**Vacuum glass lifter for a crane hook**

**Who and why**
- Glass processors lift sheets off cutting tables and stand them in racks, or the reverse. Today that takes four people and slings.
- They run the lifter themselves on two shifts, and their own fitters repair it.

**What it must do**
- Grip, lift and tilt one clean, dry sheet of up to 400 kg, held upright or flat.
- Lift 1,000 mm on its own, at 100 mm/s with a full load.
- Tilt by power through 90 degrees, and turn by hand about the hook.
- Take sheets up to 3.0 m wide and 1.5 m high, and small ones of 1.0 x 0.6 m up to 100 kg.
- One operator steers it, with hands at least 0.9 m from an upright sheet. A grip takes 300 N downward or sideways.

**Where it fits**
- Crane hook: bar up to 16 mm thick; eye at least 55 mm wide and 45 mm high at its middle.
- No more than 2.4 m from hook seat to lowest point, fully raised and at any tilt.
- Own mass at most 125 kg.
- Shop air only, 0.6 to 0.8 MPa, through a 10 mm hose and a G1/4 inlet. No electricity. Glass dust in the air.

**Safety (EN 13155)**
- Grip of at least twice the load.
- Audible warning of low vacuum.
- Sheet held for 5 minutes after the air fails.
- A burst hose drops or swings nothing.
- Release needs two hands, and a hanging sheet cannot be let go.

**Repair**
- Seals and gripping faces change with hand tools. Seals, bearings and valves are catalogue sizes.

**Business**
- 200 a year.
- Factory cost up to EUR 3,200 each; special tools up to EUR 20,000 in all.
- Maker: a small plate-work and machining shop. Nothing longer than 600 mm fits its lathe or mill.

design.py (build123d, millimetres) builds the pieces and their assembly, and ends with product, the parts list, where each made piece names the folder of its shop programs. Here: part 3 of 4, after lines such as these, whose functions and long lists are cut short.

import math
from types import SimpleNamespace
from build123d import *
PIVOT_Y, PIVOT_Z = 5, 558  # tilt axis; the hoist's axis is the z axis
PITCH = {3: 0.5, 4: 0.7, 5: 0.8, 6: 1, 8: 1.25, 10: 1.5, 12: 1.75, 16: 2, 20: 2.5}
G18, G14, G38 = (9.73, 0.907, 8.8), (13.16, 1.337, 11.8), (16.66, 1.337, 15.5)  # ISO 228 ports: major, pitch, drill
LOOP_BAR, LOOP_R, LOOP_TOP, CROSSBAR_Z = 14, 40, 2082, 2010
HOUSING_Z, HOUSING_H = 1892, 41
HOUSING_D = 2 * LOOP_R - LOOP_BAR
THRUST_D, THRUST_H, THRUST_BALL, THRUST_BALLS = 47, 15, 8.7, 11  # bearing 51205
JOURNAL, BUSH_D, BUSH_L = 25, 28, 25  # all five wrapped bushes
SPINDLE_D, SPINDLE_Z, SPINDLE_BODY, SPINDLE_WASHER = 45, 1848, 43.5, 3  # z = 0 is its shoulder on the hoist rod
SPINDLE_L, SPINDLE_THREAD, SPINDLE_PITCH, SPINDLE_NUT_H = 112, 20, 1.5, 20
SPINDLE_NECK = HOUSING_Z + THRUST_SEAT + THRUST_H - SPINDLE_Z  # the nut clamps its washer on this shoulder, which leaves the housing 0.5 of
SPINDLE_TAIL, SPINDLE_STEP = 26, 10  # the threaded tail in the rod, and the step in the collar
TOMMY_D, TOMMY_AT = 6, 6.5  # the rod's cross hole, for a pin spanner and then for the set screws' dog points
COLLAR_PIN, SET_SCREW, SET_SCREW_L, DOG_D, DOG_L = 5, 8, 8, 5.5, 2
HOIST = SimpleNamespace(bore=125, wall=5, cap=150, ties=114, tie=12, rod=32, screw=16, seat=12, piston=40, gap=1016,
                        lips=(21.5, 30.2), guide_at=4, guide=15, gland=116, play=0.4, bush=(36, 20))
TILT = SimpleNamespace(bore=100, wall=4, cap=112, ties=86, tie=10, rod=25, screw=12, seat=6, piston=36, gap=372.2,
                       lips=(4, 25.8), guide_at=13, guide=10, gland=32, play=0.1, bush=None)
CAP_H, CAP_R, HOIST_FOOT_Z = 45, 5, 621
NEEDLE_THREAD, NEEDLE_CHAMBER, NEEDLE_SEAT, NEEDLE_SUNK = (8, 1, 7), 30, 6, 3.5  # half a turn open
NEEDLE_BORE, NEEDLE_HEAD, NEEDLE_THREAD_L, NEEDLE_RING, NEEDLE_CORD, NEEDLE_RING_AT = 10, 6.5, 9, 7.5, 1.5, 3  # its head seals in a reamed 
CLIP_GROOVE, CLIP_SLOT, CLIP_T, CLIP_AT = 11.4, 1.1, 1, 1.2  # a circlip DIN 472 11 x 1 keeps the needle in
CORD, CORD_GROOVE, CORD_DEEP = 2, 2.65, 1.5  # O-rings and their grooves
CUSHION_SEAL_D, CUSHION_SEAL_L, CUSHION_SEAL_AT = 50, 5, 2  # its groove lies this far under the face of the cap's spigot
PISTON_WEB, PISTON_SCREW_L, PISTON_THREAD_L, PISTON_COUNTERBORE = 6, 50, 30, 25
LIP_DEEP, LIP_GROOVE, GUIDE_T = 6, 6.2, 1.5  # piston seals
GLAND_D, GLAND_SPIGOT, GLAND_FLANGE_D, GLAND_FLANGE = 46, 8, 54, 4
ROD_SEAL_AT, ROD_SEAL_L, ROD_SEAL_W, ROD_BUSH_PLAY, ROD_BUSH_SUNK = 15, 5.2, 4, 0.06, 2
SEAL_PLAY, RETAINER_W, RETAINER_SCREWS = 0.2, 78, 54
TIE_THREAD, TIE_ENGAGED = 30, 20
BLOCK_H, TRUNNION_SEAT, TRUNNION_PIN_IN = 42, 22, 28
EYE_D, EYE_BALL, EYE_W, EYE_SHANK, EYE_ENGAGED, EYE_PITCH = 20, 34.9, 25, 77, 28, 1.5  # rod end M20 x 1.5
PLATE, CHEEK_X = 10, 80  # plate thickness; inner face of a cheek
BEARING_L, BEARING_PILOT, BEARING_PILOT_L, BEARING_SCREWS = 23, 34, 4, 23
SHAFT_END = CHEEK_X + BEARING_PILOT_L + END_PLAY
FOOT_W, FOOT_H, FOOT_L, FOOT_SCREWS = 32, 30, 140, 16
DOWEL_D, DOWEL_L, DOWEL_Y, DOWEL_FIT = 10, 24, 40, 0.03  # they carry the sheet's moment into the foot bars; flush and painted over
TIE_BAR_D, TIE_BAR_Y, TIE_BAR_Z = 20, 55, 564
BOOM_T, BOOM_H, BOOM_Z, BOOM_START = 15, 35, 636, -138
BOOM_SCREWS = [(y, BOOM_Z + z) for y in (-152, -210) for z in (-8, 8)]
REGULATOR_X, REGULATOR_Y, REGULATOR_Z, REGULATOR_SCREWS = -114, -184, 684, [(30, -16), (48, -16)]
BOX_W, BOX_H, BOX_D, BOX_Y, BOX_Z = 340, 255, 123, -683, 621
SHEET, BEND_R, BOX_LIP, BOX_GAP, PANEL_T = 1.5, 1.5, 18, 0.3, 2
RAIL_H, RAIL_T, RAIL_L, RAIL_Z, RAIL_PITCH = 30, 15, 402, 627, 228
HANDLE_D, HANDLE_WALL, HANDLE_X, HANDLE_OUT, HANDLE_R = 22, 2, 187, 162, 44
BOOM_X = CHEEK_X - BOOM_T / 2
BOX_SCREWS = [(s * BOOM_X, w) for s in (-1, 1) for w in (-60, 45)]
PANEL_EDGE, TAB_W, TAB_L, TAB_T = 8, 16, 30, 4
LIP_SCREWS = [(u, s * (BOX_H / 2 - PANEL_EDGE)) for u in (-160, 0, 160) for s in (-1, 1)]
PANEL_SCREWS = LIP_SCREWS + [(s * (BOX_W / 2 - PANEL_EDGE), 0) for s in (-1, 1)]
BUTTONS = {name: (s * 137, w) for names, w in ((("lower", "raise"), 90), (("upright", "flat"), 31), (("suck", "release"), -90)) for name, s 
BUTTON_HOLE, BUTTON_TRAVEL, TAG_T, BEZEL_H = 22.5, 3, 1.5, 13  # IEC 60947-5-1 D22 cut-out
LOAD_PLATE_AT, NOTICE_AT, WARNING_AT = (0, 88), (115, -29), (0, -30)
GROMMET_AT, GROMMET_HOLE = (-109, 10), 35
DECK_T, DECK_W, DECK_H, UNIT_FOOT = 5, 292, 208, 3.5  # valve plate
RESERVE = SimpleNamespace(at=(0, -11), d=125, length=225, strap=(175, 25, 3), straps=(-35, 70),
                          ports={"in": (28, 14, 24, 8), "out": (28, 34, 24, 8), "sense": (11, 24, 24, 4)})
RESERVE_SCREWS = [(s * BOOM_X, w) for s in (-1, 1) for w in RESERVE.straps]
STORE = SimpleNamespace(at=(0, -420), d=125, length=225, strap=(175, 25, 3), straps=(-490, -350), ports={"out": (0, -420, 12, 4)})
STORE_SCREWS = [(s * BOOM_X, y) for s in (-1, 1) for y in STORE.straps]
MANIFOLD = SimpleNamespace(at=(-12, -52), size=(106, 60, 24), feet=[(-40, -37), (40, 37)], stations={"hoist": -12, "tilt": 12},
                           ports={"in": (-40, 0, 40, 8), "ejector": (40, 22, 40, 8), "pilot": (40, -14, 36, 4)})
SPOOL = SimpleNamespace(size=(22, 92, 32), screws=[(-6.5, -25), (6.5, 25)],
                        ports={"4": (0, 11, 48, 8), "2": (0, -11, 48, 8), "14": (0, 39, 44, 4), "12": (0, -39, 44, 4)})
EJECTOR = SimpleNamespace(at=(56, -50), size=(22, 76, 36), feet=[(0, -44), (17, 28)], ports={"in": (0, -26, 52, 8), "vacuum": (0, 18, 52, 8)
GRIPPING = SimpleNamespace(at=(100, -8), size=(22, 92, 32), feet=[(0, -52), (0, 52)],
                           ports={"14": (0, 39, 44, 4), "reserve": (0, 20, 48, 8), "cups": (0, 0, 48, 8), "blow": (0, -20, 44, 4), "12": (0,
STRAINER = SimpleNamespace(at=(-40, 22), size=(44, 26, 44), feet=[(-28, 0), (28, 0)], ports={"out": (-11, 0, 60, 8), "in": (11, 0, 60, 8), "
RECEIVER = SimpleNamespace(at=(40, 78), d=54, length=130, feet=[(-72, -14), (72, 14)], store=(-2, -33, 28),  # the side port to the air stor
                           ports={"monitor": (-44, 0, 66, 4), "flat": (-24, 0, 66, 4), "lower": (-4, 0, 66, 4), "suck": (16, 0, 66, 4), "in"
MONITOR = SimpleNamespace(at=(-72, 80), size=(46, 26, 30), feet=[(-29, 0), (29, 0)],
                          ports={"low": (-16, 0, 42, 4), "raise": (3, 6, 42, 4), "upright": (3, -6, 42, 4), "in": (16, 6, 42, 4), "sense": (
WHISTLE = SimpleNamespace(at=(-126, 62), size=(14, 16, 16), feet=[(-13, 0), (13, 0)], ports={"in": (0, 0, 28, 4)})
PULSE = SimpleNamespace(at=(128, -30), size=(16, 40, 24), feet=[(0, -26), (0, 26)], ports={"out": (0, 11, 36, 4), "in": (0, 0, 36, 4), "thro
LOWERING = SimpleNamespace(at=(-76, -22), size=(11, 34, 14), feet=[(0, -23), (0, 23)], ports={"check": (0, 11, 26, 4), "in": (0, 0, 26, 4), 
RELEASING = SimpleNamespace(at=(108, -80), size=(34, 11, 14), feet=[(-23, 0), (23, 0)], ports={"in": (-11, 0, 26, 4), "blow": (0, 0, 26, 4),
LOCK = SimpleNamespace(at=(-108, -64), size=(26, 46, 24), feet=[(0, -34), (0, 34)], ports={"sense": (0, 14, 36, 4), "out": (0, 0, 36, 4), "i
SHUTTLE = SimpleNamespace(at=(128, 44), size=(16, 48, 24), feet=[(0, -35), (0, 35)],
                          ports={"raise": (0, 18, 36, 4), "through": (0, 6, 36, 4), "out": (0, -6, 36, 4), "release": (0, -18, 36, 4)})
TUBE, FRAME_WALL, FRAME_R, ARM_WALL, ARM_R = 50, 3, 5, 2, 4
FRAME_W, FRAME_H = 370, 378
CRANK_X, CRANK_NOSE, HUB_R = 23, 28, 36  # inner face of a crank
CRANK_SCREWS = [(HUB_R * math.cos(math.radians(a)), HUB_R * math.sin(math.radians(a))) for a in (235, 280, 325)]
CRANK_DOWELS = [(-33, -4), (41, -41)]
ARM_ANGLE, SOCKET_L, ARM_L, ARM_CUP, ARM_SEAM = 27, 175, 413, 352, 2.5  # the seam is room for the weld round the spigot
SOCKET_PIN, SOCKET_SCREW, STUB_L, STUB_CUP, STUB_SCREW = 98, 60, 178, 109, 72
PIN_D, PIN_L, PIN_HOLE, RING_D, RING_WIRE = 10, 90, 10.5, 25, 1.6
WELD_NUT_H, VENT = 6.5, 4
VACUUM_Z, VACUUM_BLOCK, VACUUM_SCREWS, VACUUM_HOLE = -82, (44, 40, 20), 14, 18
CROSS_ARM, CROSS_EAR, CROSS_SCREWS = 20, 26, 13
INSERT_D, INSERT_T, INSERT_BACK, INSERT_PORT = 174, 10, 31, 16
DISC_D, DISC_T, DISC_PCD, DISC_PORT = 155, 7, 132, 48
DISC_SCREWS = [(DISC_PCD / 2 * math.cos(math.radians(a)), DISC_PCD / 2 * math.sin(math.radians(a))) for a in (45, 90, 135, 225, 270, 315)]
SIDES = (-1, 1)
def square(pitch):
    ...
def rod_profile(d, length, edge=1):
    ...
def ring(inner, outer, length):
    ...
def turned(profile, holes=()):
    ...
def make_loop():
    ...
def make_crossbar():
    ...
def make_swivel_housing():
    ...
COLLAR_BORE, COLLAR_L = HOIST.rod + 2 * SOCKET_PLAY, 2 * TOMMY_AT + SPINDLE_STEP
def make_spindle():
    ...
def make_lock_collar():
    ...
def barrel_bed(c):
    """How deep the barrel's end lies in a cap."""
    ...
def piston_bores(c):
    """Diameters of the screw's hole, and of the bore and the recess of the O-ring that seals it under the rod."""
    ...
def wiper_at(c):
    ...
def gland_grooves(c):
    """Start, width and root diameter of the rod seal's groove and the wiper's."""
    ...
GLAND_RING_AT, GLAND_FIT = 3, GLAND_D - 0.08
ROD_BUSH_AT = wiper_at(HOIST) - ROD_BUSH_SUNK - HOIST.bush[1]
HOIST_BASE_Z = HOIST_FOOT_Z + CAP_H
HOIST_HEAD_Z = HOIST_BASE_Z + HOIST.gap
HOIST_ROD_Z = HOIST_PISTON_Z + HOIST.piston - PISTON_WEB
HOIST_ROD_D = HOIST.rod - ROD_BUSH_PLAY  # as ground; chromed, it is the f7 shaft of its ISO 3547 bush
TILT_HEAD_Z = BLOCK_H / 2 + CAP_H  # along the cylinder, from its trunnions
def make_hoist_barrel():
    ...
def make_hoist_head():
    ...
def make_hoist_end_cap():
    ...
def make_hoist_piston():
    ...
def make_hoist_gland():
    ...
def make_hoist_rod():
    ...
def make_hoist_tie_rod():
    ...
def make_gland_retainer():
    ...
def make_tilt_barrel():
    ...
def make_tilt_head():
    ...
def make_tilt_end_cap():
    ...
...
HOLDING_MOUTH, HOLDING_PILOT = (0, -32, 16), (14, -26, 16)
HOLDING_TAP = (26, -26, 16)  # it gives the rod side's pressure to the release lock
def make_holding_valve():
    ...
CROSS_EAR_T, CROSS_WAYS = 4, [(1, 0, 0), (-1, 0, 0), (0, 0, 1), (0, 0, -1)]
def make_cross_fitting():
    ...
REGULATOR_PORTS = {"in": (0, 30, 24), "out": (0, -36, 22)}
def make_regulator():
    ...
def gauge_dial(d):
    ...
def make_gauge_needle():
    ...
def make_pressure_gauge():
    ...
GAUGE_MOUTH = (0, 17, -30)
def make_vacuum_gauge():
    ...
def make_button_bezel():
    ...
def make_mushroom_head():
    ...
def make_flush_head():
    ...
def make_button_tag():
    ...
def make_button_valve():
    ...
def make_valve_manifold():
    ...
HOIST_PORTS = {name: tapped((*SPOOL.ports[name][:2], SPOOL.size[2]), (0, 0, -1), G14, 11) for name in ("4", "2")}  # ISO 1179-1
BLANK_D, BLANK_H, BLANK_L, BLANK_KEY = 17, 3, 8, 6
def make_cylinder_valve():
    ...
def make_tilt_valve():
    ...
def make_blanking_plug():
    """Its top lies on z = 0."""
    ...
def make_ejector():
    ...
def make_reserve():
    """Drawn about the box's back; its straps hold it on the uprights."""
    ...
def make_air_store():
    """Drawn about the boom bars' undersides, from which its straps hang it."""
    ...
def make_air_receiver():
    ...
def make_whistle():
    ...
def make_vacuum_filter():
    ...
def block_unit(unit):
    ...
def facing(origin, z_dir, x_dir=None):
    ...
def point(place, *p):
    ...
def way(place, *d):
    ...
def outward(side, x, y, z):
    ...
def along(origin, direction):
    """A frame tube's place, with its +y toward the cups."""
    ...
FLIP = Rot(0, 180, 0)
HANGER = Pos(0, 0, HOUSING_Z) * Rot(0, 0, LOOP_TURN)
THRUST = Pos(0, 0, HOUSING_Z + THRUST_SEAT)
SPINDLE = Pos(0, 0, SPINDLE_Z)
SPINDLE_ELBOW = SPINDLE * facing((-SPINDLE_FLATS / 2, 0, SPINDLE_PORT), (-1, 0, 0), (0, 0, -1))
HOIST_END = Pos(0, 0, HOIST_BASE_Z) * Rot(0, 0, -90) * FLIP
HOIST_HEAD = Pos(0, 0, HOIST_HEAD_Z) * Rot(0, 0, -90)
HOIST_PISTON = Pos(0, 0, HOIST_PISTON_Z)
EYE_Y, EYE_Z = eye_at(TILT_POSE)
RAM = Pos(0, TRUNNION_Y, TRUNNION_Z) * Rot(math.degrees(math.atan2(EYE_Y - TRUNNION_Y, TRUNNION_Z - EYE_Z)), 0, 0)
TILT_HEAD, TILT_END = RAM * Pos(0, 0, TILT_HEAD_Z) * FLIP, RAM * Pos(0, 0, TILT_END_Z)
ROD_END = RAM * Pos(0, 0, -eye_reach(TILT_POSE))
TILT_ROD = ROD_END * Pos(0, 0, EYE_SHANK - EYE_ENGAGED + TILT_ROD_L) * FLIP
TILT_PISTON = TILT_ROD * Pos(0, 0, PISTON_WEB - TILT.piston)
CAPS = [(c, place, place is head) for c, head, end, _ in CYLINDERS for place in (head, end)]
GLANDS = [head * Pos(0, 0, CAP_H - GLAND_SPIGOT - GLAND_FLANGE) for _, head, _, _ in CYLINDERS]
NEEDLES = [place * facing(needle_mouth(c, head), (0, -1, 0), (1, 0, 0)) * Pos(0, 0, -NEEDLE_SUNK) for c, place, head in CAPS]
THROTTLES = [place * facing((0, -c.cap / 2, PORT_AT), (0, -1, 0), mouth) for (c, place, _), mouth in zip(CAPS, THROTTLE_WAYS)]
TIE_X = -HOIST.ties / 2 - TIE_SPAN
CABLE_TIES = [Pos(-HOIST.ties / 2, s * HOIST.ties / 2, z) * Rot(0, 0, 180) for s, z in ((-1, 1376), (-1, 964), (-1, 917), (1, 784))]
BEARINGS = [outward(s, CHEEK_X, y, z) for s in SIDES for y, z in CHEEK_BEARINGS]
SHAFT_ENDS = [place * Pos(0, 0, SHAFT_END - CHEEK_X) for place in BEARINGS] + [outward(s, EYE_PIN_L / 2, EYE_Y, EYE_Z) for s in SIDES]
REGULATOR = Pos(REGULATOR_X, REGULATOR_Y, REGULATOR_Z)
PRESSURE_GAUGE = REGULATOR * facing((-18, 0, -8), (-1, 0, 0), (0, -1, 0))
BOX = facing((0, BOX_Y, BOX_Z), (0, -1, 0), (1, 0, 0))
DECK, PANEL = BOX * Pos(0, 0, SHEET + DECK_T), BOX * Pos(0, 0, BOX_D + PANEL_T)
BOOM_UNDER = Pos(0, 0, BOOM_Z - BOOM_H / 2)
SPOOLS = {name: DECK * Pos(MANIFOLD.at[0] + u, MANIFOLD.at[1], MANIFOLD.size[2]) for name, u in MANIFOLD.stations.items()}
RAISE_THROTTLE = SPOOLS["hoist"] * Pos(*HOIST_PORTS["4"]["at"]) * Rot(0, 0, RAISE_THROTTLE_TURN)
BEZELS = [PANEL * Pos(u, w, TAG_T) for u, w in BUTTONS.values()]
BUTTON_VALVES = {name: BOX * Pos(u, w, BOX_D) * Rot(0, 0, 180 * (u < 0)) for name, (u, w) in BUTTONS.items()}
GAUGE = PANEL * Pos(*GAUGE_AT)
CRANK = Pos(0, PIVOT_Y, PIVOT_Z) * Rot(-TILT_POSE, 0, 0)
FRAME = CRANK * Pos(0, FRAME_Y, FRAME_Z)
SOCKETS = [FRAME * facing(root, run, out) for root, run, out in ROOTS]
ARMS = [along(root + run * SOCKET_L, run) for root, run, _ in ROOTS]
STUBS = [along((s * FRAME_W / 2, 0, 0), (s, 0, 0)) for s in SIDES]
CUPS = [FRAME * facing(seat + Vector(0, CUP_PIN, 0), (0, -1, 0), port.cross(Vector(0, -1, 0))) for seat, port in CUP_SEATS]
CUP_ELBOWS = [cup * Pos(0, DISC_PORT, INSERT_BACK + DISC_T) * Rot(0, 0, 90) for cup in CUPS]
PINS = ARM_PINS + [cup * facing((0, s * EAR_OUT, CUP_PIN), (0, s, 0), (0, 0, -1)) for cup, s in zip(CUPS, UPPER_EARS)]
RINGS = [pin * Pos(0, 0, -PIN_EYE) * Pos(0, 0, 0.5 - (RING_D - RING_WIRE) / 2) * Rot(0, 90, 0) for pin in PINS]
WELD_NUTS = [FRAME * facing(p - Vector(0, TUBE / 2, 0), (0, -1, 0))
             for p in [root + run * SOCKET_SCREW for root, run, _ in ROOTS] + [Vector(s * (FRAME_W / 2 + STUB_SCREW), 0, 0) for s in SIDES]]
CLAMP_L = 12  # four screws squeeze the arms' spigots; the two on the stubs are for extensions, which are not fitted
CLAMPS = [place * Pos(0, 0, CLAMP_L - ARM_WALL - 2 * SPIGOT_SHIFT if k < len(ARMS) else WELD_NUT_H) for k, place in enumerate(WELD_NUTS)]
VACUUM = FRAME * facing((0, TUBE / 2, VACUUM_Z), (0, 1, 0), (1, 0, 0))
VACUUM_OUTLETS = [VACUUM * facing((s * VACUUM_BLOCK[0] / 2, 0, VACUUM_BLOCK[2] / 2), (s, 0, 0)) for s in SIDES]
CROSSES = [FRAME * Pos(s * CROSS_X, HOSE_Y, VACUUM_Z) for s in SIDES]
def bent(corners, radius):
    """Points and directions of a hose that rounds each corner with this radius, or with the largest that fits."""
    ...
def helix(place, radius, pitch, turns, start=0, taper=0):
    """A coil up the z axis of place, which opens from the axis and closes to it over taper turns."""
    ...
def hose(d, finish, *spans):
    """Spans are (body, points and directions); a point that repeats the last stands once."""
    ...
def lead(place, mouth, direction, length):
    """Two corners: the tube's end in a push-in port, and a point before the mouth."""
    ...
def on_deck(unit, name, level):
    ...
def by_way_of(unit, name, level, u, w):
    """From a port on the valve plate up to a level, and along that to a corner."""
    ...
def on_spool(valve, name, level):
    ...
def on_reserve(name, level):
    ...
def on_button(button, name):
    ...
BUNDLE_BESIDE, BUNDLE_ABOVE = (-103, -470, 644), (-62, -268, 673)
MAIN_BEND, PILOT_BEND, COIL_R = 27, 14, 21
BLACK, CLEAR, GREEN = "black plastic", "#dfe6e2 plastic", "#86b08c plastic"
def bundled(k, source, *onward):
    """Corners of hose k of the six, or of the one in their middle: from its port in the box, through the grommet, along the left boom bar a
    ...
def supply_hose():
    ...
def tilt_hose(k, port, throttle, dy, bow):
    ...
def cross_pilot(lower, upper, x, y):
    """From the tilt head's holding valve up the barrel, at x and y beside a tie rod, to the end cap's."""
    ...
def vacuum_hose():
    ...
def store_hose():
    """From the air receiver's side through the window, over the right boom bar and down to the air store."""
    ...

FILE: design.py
def cup_hoses(side):
    """From the manifold to one cross, and from there to that side's three cups."""
    n = SIDES.index(side)
    at = lambda x, y, z: point(FRAME, side * x, y, z)
    cross = lambda x, z, length: lead(CROSSES[n], (side * x * CROSS_ARM, 0, z * CROSS_ARM), (side * x, 0, z), length)
    cup = lambda k, length: lead(CUP_ELBOWS[k], elbow_mouth(COIL_D), (1, 0, 0), length)[::-1]
    feed = [lead(VACUUM_OUTLETS[n], (0, 0, FITTING_H), (0, 0, 1), 0)[0], cross(-1, 0, 0)[0]]
    out = [hose(COIL_D, GREEN, ("frame", bent(feed, MAIN_BEND)))]
    for k, start, a, b, turns in ((2 * n, [*cross(1, 0, 22), at(250, 0, -104)], at(262, -8, -112), at(600, 0, -284), 9),
                                  (2 * n + 1, [*cross(0, 1, 20), at(222, -57, -42)], at(240, -56, -26), at(615, -12, 266), 9)):
        coil = helix(facing(a, b - a, way(FRAME, 0, 1, 0).cross(b - a)), COIL_R, (b - a).length / turns, turns, taper=1)
        run = (b - a).normalized()
        out.append(hose(COIL_D, GREEN, ("frame", bent([*start[:-1], a - run * 24, a], 22) + coil), (f"cup {k + 1}", bent([b, b + run * 24, *cup(k, 24)], 22))))
    hub = Vector(FRAME_W / 2 + STUB_CUP - 24, 8, VACUUM_Z - 20)
    loops = [(at(hub.X + 24 * math.sin(t * math.pi / 2), hub.Y + 2.4 * t, hub.Z - 24 * math.cos(t * math.pi / 2)),
              way(FRAME, side * math.cos(t * math.pi / 2), 0.06, math.sin(t * math.pi / 2)).normalized()) for t in range(10)]
    out.append(hose(COIL_D, GREEN, ("frame", bent([*cross(0, -1, 24), at(hub.X - 22, hub.Y, hub.Z - 24), loops[0][0]], 22) + loops),
                    (f"cup {n + 5}", bent(cup(n + 4, 1), 22))))
    return out


SLACK_OUT, SLACK_TURN = 117, 80  # the level of a slack loop's outward run over the box's back, and how far from the middle it turns


def slack(start, lane, end):
    """A hose from the panel crosses the box in its own lane and doubles back, so that the panel comes 150 off with all hoses plugged in."""
    u, back = start[-1].X, BOX_Y - end[-1].Y
    side = -1 if u > 0 else 1
    return [*start, *[point(BOX, x, lane, z) for x, z in ((u + side * 36, SLACK_OUT), (side * SLACK_TURN, SLACK_OUT), (side * SLACK_TURN, back))]], end


def hoses():
    in_box = lambda d, finish, start, end: hose(d, finish, ("mast", bent([*start, *end[::-1]], MAIN_BEND if d == HOSE_D else PILOT_BEND)))
    from_panel = [("lower", "in", 99, on_deck(RECEIVER, "lower", 88)), ("lower", "out", 104, on_deck(LOWERING, "in", 85)),
                  ("raise", "in", 5, on_deck(MONITOR, "raise", 63)), ("raise", "out", 93, by_way_of(SHUTTLE, "raise", 70, 100, 93)),
                  ("upright", "in", 66, on_deck(MONITOR, "upright", 80)), ("upright", "out", 77, on_spool("tilt", "14", 89)),
                  ("flat", "in", 82, on_deck(RECEIVER, "flat", 87)), ("flat", "out", 71, [*on_spool("tilt", "12", 89), point(BOX, -42, -60, 89)]),
                  ("suck", "in", -98, on_deck(RECEIVER, "suck", 89)), ("suck", "out", -110, on_deck(PULSE, "in", 72)),
                  ("release", "in", -80, on_deck(PULSE, "through", 84)), ("release", "out", -104, on_deck(RELEASING, "in", 79))]
    pilots = [*[slack(on_button(button, port), lane, end) for button, port, lane, end in from_panel],
              slack(lead(GAUGE, GAUGE_MOUTH, (0, 1, 0), 16), 61, on_deck(STRAINER, "gauge", 79)),
              (on_deck(MANIFOLD, "pilot", 108), on_deck(RECEIVER, "in", 108)), (on_deck(RECEIVER, "monitor", 100), on_deck(MONITOR, "in", 100)),
              (on_reserve("sense", 72), on_deck(MONITOR, "sense", 72)), (on_deck(MONITOR, "low", 64), on_deck(WHISTLE, "in", 64)),
              (on_deck(LOWERING, "valve", 92), on_spool("hoist", "12", 92)), (on_deck(PULSE, "out", 68), on_deck(GRIPPING, "14", 68)),
              (by_way_of(RELEASING, "valve", 63, 0, -118), on_deck(LOCK, "in", 63)), (by_way_of(LOCK, "out", 72, -20, -53), on_deck(GRIPPING, "12", 72)),
              (on_deck(RELEASING, "blow", 57), on_deck(SHUTTLE, "release", 57)), (on_deck(SHUTTLE, "out", 75), on_deck(GRIPPING, "blow", 75)),
              (by_way_of(SHUTTLE, "through", 61, 80, 46), on_spool("hoist", "14", 93))]
    suction = [(on_deck(MANIFOLD, "ejector", 86), on_deck(EJECTOR, "in", 86)), (on_deck(EJECTOR, "vacuum", 86), on_reserve("in", 86)),
               (on_reserve("out", 82), on_deck(GRIPPING, "reserve", 82)), (on_deck(GRIPPING, "cups", 97), on_deck(STRAINER, "in", 97))]
    feed = bundled(3, on_deck(MANIFOLD, "in", 76), (-56, -166, 673), (-56, -166, 742), (REGULATOR_X, -166, 742),
                   *lead(REGULATOR, REGULATOR_PORTS["out"], (0, 0, 1), 36)[::-1])
    up = bundled(4, lead(RAISE_THROTTLE, THROTTLE_MOUTH, (1, 0, 0), 14), (-66, -130, 666), (-70, -80, 684), (-112, -30, 684),
                 (-112, 40, 684), (TIE_X, HOIST.ties / 2, 741), (TIE_X, HOIST.ties / 2, 1490),
                 (-92, 118, 1660), *lead(THROTTLES[0], HOLDING_MOUTH, (0, -1, 0), 74)[::-1])
    beside = (-HOIST.ties / 2 - 7.2, HOIST.ties / 2 - 3.9)
    unlock = bundled(None, on_deck(LOWERING, "check", 60), (-64, -130, 672), (-70, -80, 690), (-112, -30, 690), (-112, 34, 690), (*beside, 744), (*beside, 1490),
                     (-92, 108, 1650), *lead(THROTTLES[0], HOLDING_PILOT, (0, -1, 0), 70)[::-1])
    behind = (beside[0], HOIST.ties - beside[1])
    sense = bundled(5, on_deck(LOCK, "sense", 57), (-60, -130, 659), (-70, -80, 676), (-112, -30, 676), (-112, 52, 676), (*behind, 738), (*behind, 1490),
                    (-76, 112, 1630), *lead(THROTTLES[0], HOLDING_TAP, (0, -1, 0), 64)[::-1])
    return [supply_hose(), hose(HOSE_D, BLACK, ("mast", bent(feed, MAIN_BEND))),
            hose(HOSE_D, CLEAR, ("mast", bent(up, 60))), *[hose(PILOT_D, CLEAR, ("mast", bent(corners, 54))) for corners in (unlock, sense)],
            tilt_hose(1, "4", 3, 0, [(Vector(108, -258, 990), Vector(-0.05, -0.05, 1)), (Vector(74, -285, 1170), Vector(-0.3, -0.12, 1))]),
            tilt_hose(2, "2", 2, -10, [(Vector(101, -245, 896), Vector(-0.4, -0.3, 1)), (Vector(66, -267, 917), Vector(-1, -0.3, 0))]),
            cross_pilot("tap", "pilot", 41, -51), cross_pilot("pilot", "tap", 47, -49), vacuum_hose(), store_hose(), *cup_hoses(-1), *cup_hoses(1),
            *[in_box(HOSE_D, BLACK, *parts) for parts in suction], *[in_box(PILOT_D, "blue plastic", *parts) for parts in pilots]]


if __name__ == "__main__":
    bush, end_washer, clevis_pin = ring(JOURNAL, BUSH_D, BUSH_L), ring(8.4, 30, 1.5), make_clevis_pin()
    cross_fitting, cushion_needle, cushion_seal = make_cross_fitting(), make_cushion_needle(), make_cushion_seal()
    m3x8, m3x25, m4x8, m4x40, m5x12 = button_screw(3, 8), cap_screw(3, 25), button_screw(4, 8), cap_screw(4, 40), cap_screw(5, 12)
    m6x16, m6x20, m6x25 = cap_screw(6, 16), cap_screw(6, 20), cap_screw(6, 25)
    m8x12, m8x16, m8x20 = cap_screw(8, CLAMP_L), cap_screw(8, 16), button_screw(8, 20)
    m10x25, dowel = cap_screw(10, 25), turned(rod_profile(DOWEL_D, DOWEL_L, 0.6))
    m8x25, crank_dowel, set_screw = cap_screw(8, 25), turned(rod_profile(DOWEL_D, 2 * PLATE, 0.6)), make_set_screw()
    needle_ring, needle_clip, tilt_holding_body = o_ring(NEEDLE_RING, NEEDLE_CORD), make_needle_circlip(), make_tilt_holding_body()
    hoist_tie_rod, tilt_tie_rod, tie_washer = make_hoist_tie_rod(), make_tilt_tie_rod(), ring(13, 24, 2.5)
    tie_nut, sleeve_nut = nut(12, 18, 10.8), make_sleeve_nut()
    hoist_lip, tilt_lip = (u_cup(c.bore - 2 * LIP_DEEP, c.bore, LIP_GROOVE - SEAL_PLAY) for c in (HOIST, TILT))
    hoist_o_ring, tilt_o_ring = (o_ring(c.bore + c.wall - CORD) for c in (HOIST, TILT))
    gland_o_ring, split_ring = o_ring(GLAND_D - 2 * CORD_DEEP), o_ring(RING_D - 2 * RING_WIRE, RING_WIRE)
    port_stem = throttle_stem(G38, 19)

    cable_tie, trunnion_pin = make_cable_tie(), make_trunnion_pin()
    cheek, foot_bar, housing, pivot_spacer = make_cheek(), make_foot_bar(), make_bearing_housing(), make_pivot_spacer()
    eye_spacer, lug, crank = make_eye_spacer(), make_lug(), make_crank()
    boom_bar, upright, rail, handle = make_boom_bar(), make_upright(), make_rail(), make_handle()
    box_tab, clinch_nut, notice_plate = make_box_tab(), make_clinch_nut(), make_notice_plate()
    tag, gauge_needle = make_button_tag(), make_gauge_needle()
    bezel, mushroom, button_valve = make_button_bezel(), make_mushroom_head(), make_button_valve()
    rung, side_post, stub, socket = make_rung(), make_side_post(), make_stub(), make_socket()
    arm, spigot, plug, weld_nut = make_arm(), make_spigot(), make_tube_plug(), nut(8, 14, WELD_NUT_H)
    pad, insert, disc = make_cup_pad(), make_cup_insert(), make_cup_disc()
    cup_elbow, outlet = make_cup_elbow(), straight_fitting(G18, 13, COIL_D)
    lips = lambda c, place: [place * Pos(0, 0, c.lips[0] + LIP_GROOVE) * FLIP, place * Pos(0, 0, c.lips[1])]
    sideways = lambda place, x: place * facing((x, 0, 0), (1, 0, 0), (0, 1, 0))
    pivot, cheek_face = Pos(0, PIVOT_Y, PIVOT_Z), CHEEK_X + PLATE
    assembly = Compound(children=[
        HANGER * make_loop(),  # Loop-1
        HANGER * Pos(-HOUSING_D / 2, 0, CROSSBAR_Z - HOUSING_Z) * Rot(0, 90, 0) * make_crossbar(),  # Crossbar-1
        HANGER * make_swivel_housing(),  # Swivel housing-1
        HANGER * Pos(0, 0, 1) * bush,  # Bush-1
        THRUST * thrust_washer(JOURNAL + 2, THRUST_D),  # Thrust housing washer-1
        THRUST * Pos(0, 0, THRUST_H / 2) * make_thrust_balls(),  # Thrust balls-1
        THRUST * Pos(0, 0, THRUST_H) * FLIP * thrust_washer(JOURNAL, THRUST_D - 0.2),  # Thrust shaft washer-1
        SPINDLE * make_spindle(),  # Spindle-1
        SPINDLE * Pos(0, 0, SPINDLE_NECK) * ring(21, 37, SPINDLE_WASHER),  # Spindle washer-1
        SPINDLE * Pos(0, 0, SPINDLE_NECK + SPINDLE_WASHER) * nut(SPINDLE_THREAD, 30, SPINDLE_NUT_H),  # Spindle nut-1
        SPINDLE * Pos(0, 0, SPINDLE_L) * straight_fitting(G14, 17, INLET_D),  # Air coupling-1
        SPINDLE_ELBOW * make_spindle_elbow(),  # Spindle elbow-1
        SPINDLE * Pos(0, 0, SPINDLE_STEP - COLLAR_L) * make_lock_collar(),  # Lock collar-1
        SPINDLE * facing((0, -SPINDLE_D / 2, SPINDLE_STEP / 2), (0, 1, 0), (1, 0, 0)) * make_collar_pin(),  # Collar pin-1
        *[SPINDLE * outward(s, HOIST_ROD_D / 2 - DOG_L + SET_SCREW_L, 0, -TOMMY_AT) * set_screw for s in SIDES],  # Set screw
        Pos(0, 0, HOIST_ROD_Z) * make_hoist_rod(),  # Hoist rod-1
        HOIST_PISTON * make_hoist_piston(),  # Hoist piston-1
        *[place * hoist_lip for place in lips(HOIST, HOIST_PISTON)],  # Hoist piston seal
        HOIST_PISTON * Pos(0, 0, HOIST.guide_at + SEAL_PLAY / 2) * guide_ring(HOIST),  # Hoist guide ring-1
        HOIST_PISTON * Pos(0, 0, PISTON_WEB) * FLIP * cap_screw(HOIST.screw, PISTON_SCREW_L),  # Hoist piston screw-1
        HOIST_PISTON * Pos(0, 0, HOIST.piston - PISTON_WEB - CORD_DEEP / 2) * o_ring(piston_bores(HOIST)[1]),  # Hoist piston O-ring-1
        Pos(0, 0, HOIST_BASE_Z - barrel_bed(HOIST)) * make_hoist_barrel(),  # Hoist barrel-1
        HOIST_HEAD * make_hoist_head(),  # Hoist head-1
        HOIST_END * make_hoist_end_cap(),  # Hoist end cap-1
        *[place * Pos(0, 0, barrel_bed(HOIST) + CORD_DEEP / 2) * hoist_o_ring for place in (HOIST_HEAD, HOIST_END)],  # Hoist barrel O-ring
        GLANDS[0] * make_hoist_gland(),  # Hoist gland-1
        *[place * Pos(0, 0, GLAND_RING_AT + CORD_GROOVE / 2) * gland_o_ring for place in GLANDS],  # Gland O-ring
        GLANDS[0] * Pos(0, 0, ROD_SEAL_AT + ROD_SEAL_L) * FLIP * u_cup(HOIST.rod, gland_grooves(HOIST)[0][2], ROD_SEAL_L - SEAL_PLAY),  # Hoist rod seal-1
        GLANDS[0] * Pos(0, 0, ROD_BUSH_AT) * ring(HOIST.rod, *HOIST.bush),  # Rod bush-1
        GLANDS[0] * Pos(0, 0, wiper_at(HOIST)) * wiper(HOIST),  # Hoist wiper-1
        HOIST_HEAD * Pos(0, 0, CAP_H) * make_gland_retainer(),  # Gland retainer-1
        *[HOIST_HEAD * Pos(x, y, CAP_H + PLATE) * m8x25 for x, y in square(RETAINER_SCREWS)],  # Retainer screw
        *[Pos(x, y, HOIST_FOOT_Z - TIE_ENGAGED) * hoist_tie_rod for x, y in square(HOIST.ties)],  # Hoist tie rod
        *[Pos(x, y, HOIST_HEAD_Z + CAP_H) * tie_washer for x, y in square(HOIST.ties)],  # Tie rod washer
        *[Pos(x, y, HOIST_HEAD_Z + CAP_H + 2.5) * tie_nut for x, y in square(HOIST.ties)],  # Tie rod nut
        *[place * cushion_needle for place in NEEDLES],  # Cushion needle
        *[place * Pos(0, 0, -NEEDLE_RING_AT) * needle_ring for place in NEEDLES],  # Needle O-ring
        *[place * Pos(0, 0, NEEDLE_SUNK - CLIP_AT - CLIP_T) * needle_clip for place in NEEDLES],  # Needle circlip
        *[place * Pos(0, 0, c.seat + CUSHION_SEAL_AT + CUSHION_SEAL_L) * FLIP * cushion_seal for c, place, _ in CAPS],  # Cushion seal
        THROTTLES[0] * make_holding_valve(),  # Holding valve-1
        THROTTLES[1] * port_stem,  # Breather stem-1
        THROTTLES[1] * make_breather_body(),  # Breather body-1
        *[place * port_stem for place in THROTTLES[2:]],  # Tilt holding stem
        *[place * tilt_holding_body for place in THROTTLES[2:]],  # Tilt holding body
        *[place * cable_tie for place in CABLE_TIES],  # Cable tie
        RAM * make_trunnion_block(),  # Trunnion block-1
        *[RAM * facing((s * (TILT.cap / 2 - TRUNNION_PIN_IN), 0, 0), (s, 0, 0)) * trunnion_pin for s in SIDES],  # Trunnion pin
        TILT_HEAD * make_tilt_head(),  # Tilt head-1
        TILT_END * make_tilt_end_cap(),  # Tilt end cap-1
        RAM * Pos(0, 0, TILT_HEAD_Z - barrel_bed(TILT)) * make_tilt_barrel(),  # Tilt barrel-1
        *[place * Pos(0, 0, barrel_bed(TILT) + CORD_DEEP / 2) * tilt_o_ring for place in (TILT_HEAD, TILT_END)],  # Tilt barrel O-ring
        GLANDS[1] * make_tilt_gland(),  # Tilt gland-1
        GLANDS[1] * Pos(0, 0, ROD_SEAL_AT + ROD_SEAL_L) * FLIP * u_cup(TILT.rod, gland_grooves(TILT)[0][2], ROD_SEAL_L - SEAL_PLAY),  # Tilt rod seal-1
        GLANDS[1] * Pos(0, 0, wiper_at(TILT)) * wiper(TILT),  # Tilt wiper-1
        *[RAM * Pos(x, y, BLOCK_H / 2 - TIE_ENGAGED) * tilt_tie_rod for x, y in square(TILT.ties)],  # Tilt tie rod
        *[TILT_END * Pos(x, y, CAP_H) * sleeve_nut for x, y in square(TILT.ties)],  # Sleeve nut
        TILT_ROD * make_tilt_rod(),  # Tilt rod-1
        TILT_PISTON * make_tilt_piston(),  # Tilt piston-1
        *[place * tilt_lip for place in lips(TILT, TILT_PISTON)],  # Tilt piston seal
        TILT_PISTON * Pos(0, 0, TILT.guide_at + SEAL_PLAY / 2) * guide_ring(TILT),  # Tilt guide ring-1
        TILT_PISTON * Pos(0, 0, PISTON_WEB) * FLIP * cap_screw(TILT.screw, PISTON_SCREW_L),  # Tilt piston screw-1
        TILT_PISTON * Pos(0, 0, TILT.piston - PISTON_WEB - CORD_DEEP / 2) * o_ring(piston_bores(TILT)[1]),  # Tilt piston O-ring-1
        ROD_END * Pos(0, 0, EYE_SHANK) * nut(EYE_D, 30, 10),  # Jam nut-1
        ROD_END * make_rod_end(),  # Rod end-1
        sideways(ROD_END, 0) * make_rod_end_ball(),  # Rod end ball-1
        *[sideways(pivot, x) * cheek for x in (-cheek_face, CHEEK_X)],  # Cheek
        *[facing((s * FOOT_X, s * FOOT_L / 2, FOOT_Z), (0, -s, 0), (s, 0, 0)) * foot_bar for s in SIDES],  # Foot bar
        outward(1, -CHEEK_X, TIE_BAR_Y, TIE_BAR_Z) * make_cross_tie(),  # Cross tie-1
        *[outward(s, cheek_face, y, z) * m10x25 for s in SIDES for y, z in CHEEK_BOLTS],  # Cheek screw
        *[outward(s, cheek_face - DOWEL_L, y, z) * dowel for s in SIDES for y, z in DOWELS],  # Dowel
        *[place * housing for place in BEARINGS],  # Bearing housing
        *[place * Pos(0, 0, 1 - BEARING_L) * bush for place in BEARINGS],  # Bush
        *[outward(s, cheek_face, y, z) * m6x20 for s in SIDES for y, z in HOUSING_SCREWS],  # Housing screw
        sideways(pivot, -SHAFT_END) * make_pivot_shaft(),  # Pivot shaft-1
        *[outward(s, LUG_X + PLATE, PIVOT_Y, PIVOT_Z) * pivot_spacer for s in SIDES],  # Pivot spacer
        sideways(ROD_END, -EYE_PIN_L / 2) * make_eye_pin(),  # Eye pin-1
        *[outward(s, EYE_W / 2, EYE_Y, EYE_Z) * eye_spacer for s in SIDES],  # Eye spacer
        *[place * end_washer for place in SHAFT_ENDS],  # End washer
        *[place * Pos(0, 0, 1.5) * m8x16 for place in SHAFT_ENDS],  # End screw
        REGULATOR * make_regulator(),  # Filter regulator-1
        *[outward(-1, cheek_face + 2.5, REGULATOR_Y + y, REGULATOR_Z + z) * m5x12 for y, z in REGULATOR_SCREWS],  # Regulator screw
        PRESSURE_GAUGE * make_pressure_gauge(),  # Pressure gauge-1
        PRESSURE_GAUGE * Pos(0, 0, 19) * gauge_dial(31),  # Pressure dial-1
        PRESSURE_GAUGE * Pos(0, 0, 19.8) * Rot(0, 0, 36) * gauge_needle,  # Pressure needle-1
        *[facing((s * BOOM_X, BOOM_START, BOOM_Z), (0, -1, 0), (1, 0, 0)) * boom_bar for s in SIDES],  # Boom bar
        *[outward(s, cheek_face, y, z) * m6x25 for s in SIDES for y, z in BOOM_SCREWS],  # Boom screw
        facing((-BOOM_X, BUNDLE_BESIDE[1] + 2.4, BOOM_Z), (0, -1, 0), (1, 0, 0)) * make_bundle_tie(),  # Bundle tie-1
        facing((-BOOM_X, BUNDLE_ABOVE[1] + 16, BOOM_Z), (0, -1, 0), (1, 0, 0)) * make_boom_tie(),  # Boom tie-1
        *[Pos(s * BOOM_X, BOX_Y + RAIL_T / 2, RAIL_Z - UPRIGHT_L / 2) * upright for s in SIDES],  # Upright
        *[facing((-RAIL_L / 2, BOX_Y + RAIL_T / 2, RAIL_Z + s * RAIL_PITCH / 2), (1, 0, 0), (0, 0, 1)) * rail for s in SIDES],  # Rail
        *[facing((s * HANDLE_X, BOX_Y, RAIL_Z), (0, -1, 0), (0, 0, 1)) * handle for s in SIDES],  # Handle
        BOX * make_box(),  # Box-1
        *[BOX * Rot(0, 0, turn) * Pos(BOX_W / 2 - PANEL_EDGE, 0, BOX_D - TAB_T) * box_tab for turn in (0, 180)],  # Box tab
        *[BOX * Pos(u, w, BOX_D - SHEET) * FLIP * clinch_nut for u, w in LIP_SCREWS],  # Clinch nut
        BOX * Pos(*GROMMET_AT, SHEET) * grommet(GROMMET_HOLE, SHEET),  # Box grommet-1
        BOX * Pos(0, 0, SHEET) * make_valve_plate(),  # Valve plate-1
        *[DECK * Pos(u, w) * m6x20 for u, w in BOX_SCREWS],  # Box screw
        DECK * Pos(*MANIFOLD.at) * make_valve_manifold(),  # Valve manifold-1
        SPOOLS["hoist"] * make_cylinder_valve(),  # Cylinder valve-1
        RAISE_THROTTLE * throttle_stem(G14, 17),  # Throttle stem-1
        RAISE_THROTTLE * make_throttle_body(),  # Throttle body-1
        SPOOLS["hoist"] * Pos(*HOIST_PORTS["2"]["at"]) * Pos(0, 0, BLANK_H) * make_blanking_plug(),  # Blanking plug-1
        SPOOLS["tilt"] * make_tilt_valve(),  # Tilt valve-1
        DECK * Pos(*GRIPPING.at) * block_unit(GRIPPING),  # Vacuum valve-1
        *[place * Pos(x, y, SPOOL.size[2]) * m4x40 for place in SPOOLS.values() for x, y in SPOOL.screws],  # Valve screw
        DECK * Pos(*EJECTOR.at) * make_ejector(),  # Ejector-1
        BOX * make_reserve(),  # Vacuum reserve-1
        *[BOX * Pos(u, w, -RAIL_T - RESERVE.strap[2]) * FLIP * m6x16 for u, w in RESERVE_SCREWS],  # Reserve screw
        BOOM_UNDER * make_air_store(),  # Air store-1
        *[BOOM_UNDER * Pos(x, y, -STORE.strap[2]) * FLIP * m6x16 for x, y in STORE_SCREWS],  # Store screw
        DECK * Pos(*RECEIVER.at) * make_air_receiver(),  # Air receiver-1
        DECK * Pos(*MONITOR.at) * block_unit(MONITOR),  # Vacuum monitor-1
        DECK * Pos(*WHISTLE.at) * make_whistle(),  # Whistle-1
        DECK * Pos(*PULSE.at) * block_unit(PULSE),  # Pulse valve-1
        DECK * Pos(*STRAINER.at) * make_vacuum_filter(),  # Vacuum filter-1
        DECK * Pos(*LOWERING.at) * block_unit(LOWERING),  # Lowering junction-1
        DECK * Pos(*RELEASING.at) * block_unit(RELEASING),  # Release junction-1
        DECK * Pos(*LOCK.at) * block_unit(LOCK),  # Release lock-1
        DECK * Pos(*SHUTTLE.at) * block_unit(SHUTTLE),  # Shuttle valve-1
        *[DECK * Pos(u, w, UNIT_FOOT) * m4x8 for u, w in UNIT_SCREWS],  # Unit screw
        BOX * Pos(0, 0, BOX_D) * make_panel(),  # Panel-1
        *[PANEL * Pos(u, w) * m4x8 for u, w in PANEL_SCREWS],  # Panel screw
        PANEL * Pos(*LOAD_PLATE_AT) * make_load_plate(),  # Load plate-1
        *[PANEL * Pos(s * NOTICE_AT[0], NOTICE_AT[1]) * notice_plate for s in SIDES],  # Notice plate
        PANEL * Pos(*WARNING_AT) * make_warning_plate(),  # Warning plate-1
        *[PANEL * Pos(u, w) * tag for u, w in BUTTONS.values()],  # Button tag
        *[place * bezel for place in BEZELS],  # Button bezel
        *[place * Pos(0, 0, 2 + BUTTON_TRAVEL) * mushroom for place in BEZELS[:5]],  # Black button
        BEZELS[5] * Pos(0, 0, 2 + BUTTON_TRAVEL) * make_flush_head(),  # Red button-1
        *[place * button_valve for place in BUTTON_VALVES.values()],  # Button valve
        GAUGE * make_vacuum_gauge(),  # Vacuum gauge-1
        GAUGE * Pos(0, 0, 1) * gauge_dial(36),  # Vacuum dial-1
        GAUGE * Pos(0, 0, 1.8) * Rot(0, 0, -45) * gauge_needle,  # Vacuum needle-1
        GAUGE * Pos(0, 0, -PANEL_T - 6) * ring(40, 48, 6),  # Gauge nut-1
        *[along((-FRAME_W / 2, 0, s * RUNG_Z), (1, 0, 0)) * rung for s in SIDES],  # Rung
        along((-MIDDLE_RUNG_L / 2, 0, 0), (1, 0, 0)) * make_middle_rung(),  # Middle rung-1
        *[along((s * POST_X, 0, -POST_L / 2), (0, 0, 1)) * side_post for s in SIDES],  # Side post
        along((0, 0, TUBE / 2), (0, 0, 1)) * make_upper_post(),  # Upper post-1
        along((0, 0, -POST_L / 2), (0, 0, 1)) * make_lower_post(),  # Lower post-1
        *[place * stub for place in STUBS],  # Stub
        *[place * socket for place in SOCKETS],  # Socket
        *[place * weld_nut for place in WELD_NUTS],  # Weld nut
        *[sideways(CRANK, x) * lug for x in (-LUG_X - PLATE, LUG_X)],  # Lug
        *[sideways(CRANK, x) * crank for x in (-LUG_X, CRANK_X)],  # Crank
        *[CRANK * outward(s, LUG_X + PLATE, y, z) * m8x20 for s in SIDES for y, z in CRANK_SCREWS],  # Crank screw
        *[CRANK * outward(s, CRANK_X, y, z) * crank_dowel for s in SIDES for y, z in CRANK_DOWELS],  # Crank dowel
        *[place * arm for place in ARMS],  # Arm
        *[place * Pos(0, SPIGOT_SHIFT, 0) * spigot for place in ARMS],  # Spigot
        *[place * plug for place in [a * Pos(0, 0, ARM_L) for a in ARMS] + [s * Pos(0, 0, STUB_L) for s in STUBS]],  # Tube plug
        *[place * m8x12 for place in CLAMPS],  # Clamp screw
        *[place * clevis_pin for place in PINS],  # Pin
        *[place * split_ring for place in RINGS],  # Pin ring
        VACUUM * make_vacuum_manifold(),  # Vacuum manifold-1
        *[VACUUM * Pos(0, s * VACUUM_SCREWS, VACUUM_BLOCK[2]) * m3x25 for s in SIDES],  # Manifold screw
        VACUUM * FLIP * straight_fitting(G18, 14, HOSE_D),  # Manifold inlet-1
        *[place * outlet for place in VACUUM_OUTLETS],  # Manifold outlet
        VACUUM * Pos(0, 0, -TUBE) * FLIP * grommet(VACUUM_HOLE, FRAME_WALL),  # Post grommet-1
        *[place * Rot(0, turn, 0) * cross_fitting for place, turn in zip(CROSSES, (-90, 0))],  # Cross fitting
        *[FRAME * facing((s * (CROSS_X - CROSS_EAR), TUBE / 2 + CROSS_EAR_T, VACUUM_Z - CROSS_EAR), (0, 1, 0)) * m3x8 for s in SIDES],  # Cross screw
        *[cup * pad for cup in CUPS],  # Cup pad
        *[cup * Pos(0, 0, INSERT_Z) * insert for cup in CUPS],  # Cup insert
        *[cup * Pos(0, 0, INSERT_BACK) * disc for cup in CUPS],  # Cup disc
        *[cup * Pos(x, y, INSERT_BACK + DISC_T) * m6x16 for cup in CUPS for x, y in DISC_SCREWS],  # Cup screw
        *[place * cup_elbow for place in CUP_ELBOWS],  # Cup elbow
    ])

    # ------------------------------------------------------------ product
    def each(name, *numbers):
        """Copies of a piece: 1 to n, or m to n."""
        return [f"{name}-{k}" for k in range(numbers[0] if len(numbers) > 1 else 1, numbers[-1] + 1)]

    def one(*names):
        return [f"{name}-1" for name in names]

    def put(copies, direction=None, travel=0):
        return {"put": [copies] if isinstance(copies, str) else copies, **({"from": list(direction), "travel": travel} if direction else {})}

    def led(copies, *moves):
        return {**put(copies), "path": [list(move) for move in moves]}

    def eased(copies, how="opened"):
        return {**put(copies), "in_place": how}

    def group(name, *steps):
        return {"group": name, "steps": list(steps)}

    def made(name, material, finish, **more):
        return {name: {"folder": name.lower().replace(" ", "_"), "material": material, "finish": finish, **more}}

    def bought(name, sold_as, finish=None, material=None, grams=None, **more):
        return {name: {"bought": sold_as, **{k: v for k, v in (("finish", finish), ("material", material), ("grams", grams)) if v}, **more}}

    def thread(male, d, pitch, start, end):
        return {"male": male, "d": d, "pitch": pitch, "from": [0, 0, start], "to": [0, 0, end]}

    def port_thread(port, length):
        return [thread(True, port[0], port[1], 0, -length)]

    def threads_of(holes):
        return [{"male": False, "d": h["tap"], "pitch": h["pitch"], "from": h["at"], "to": list(Vector(h["at"]) + Vector(h["along"]) * h["tap_depth"])}
                for h in holes if "tap" in h]

    def tie_threads(d, length):
        return [thread(True, d, PITCH[d], 0, TIE_THREAD), thread(True, d, PITCH[d], length, length - TIE_THREAD)]

    YELLOW, DARK, ALU, BRIGHT = "#f0cf1e paint", "blackened steel", "aluminium 6061-T6", "zinc steel"
    S235, S355, C45, NBR, SHAFT_STEEL = "mild steel S235", "structural steel S355", "steel C45", "rubber NBR", "hardened shaft steel"
    THRUST_NAME, EYE_NAME = "thrust ball bearing 51205, 25 x 47 x 15", "rod end SI20 T/K with ball, M20 x 1.5, bore 20, 42 kN"
    THROTTLE_NAME = "one-way air throttle G1/4, throttled from thread to tube, 8 mm tube, all metal, 16 bar"
    BREATHER_NAME = "throttle silencer G3/8 as a breather, open both ways through a 40 micron filter, 7 l/s per bar"
    TILT_HOLDING_NAME = "pilot-operated air check valve with meter-out throttle G3/8, banjo, 8 mm tube, 4 mm pilot and tap, pilot ratio 4, 16 bar"
    BUTTON_NAME = "push-button operator 22 mm, spring return, for an air valve"
    PRESSURE_NAME, VACUUM_NAME = "back-entry pressure gauge 36 mm, 0 to 1 MPa, G1/8", "panel vacuum gauge 40 mm, 0 to -100 kPa, proof against 3 bar, 4 mm tube"
    pieces = {}
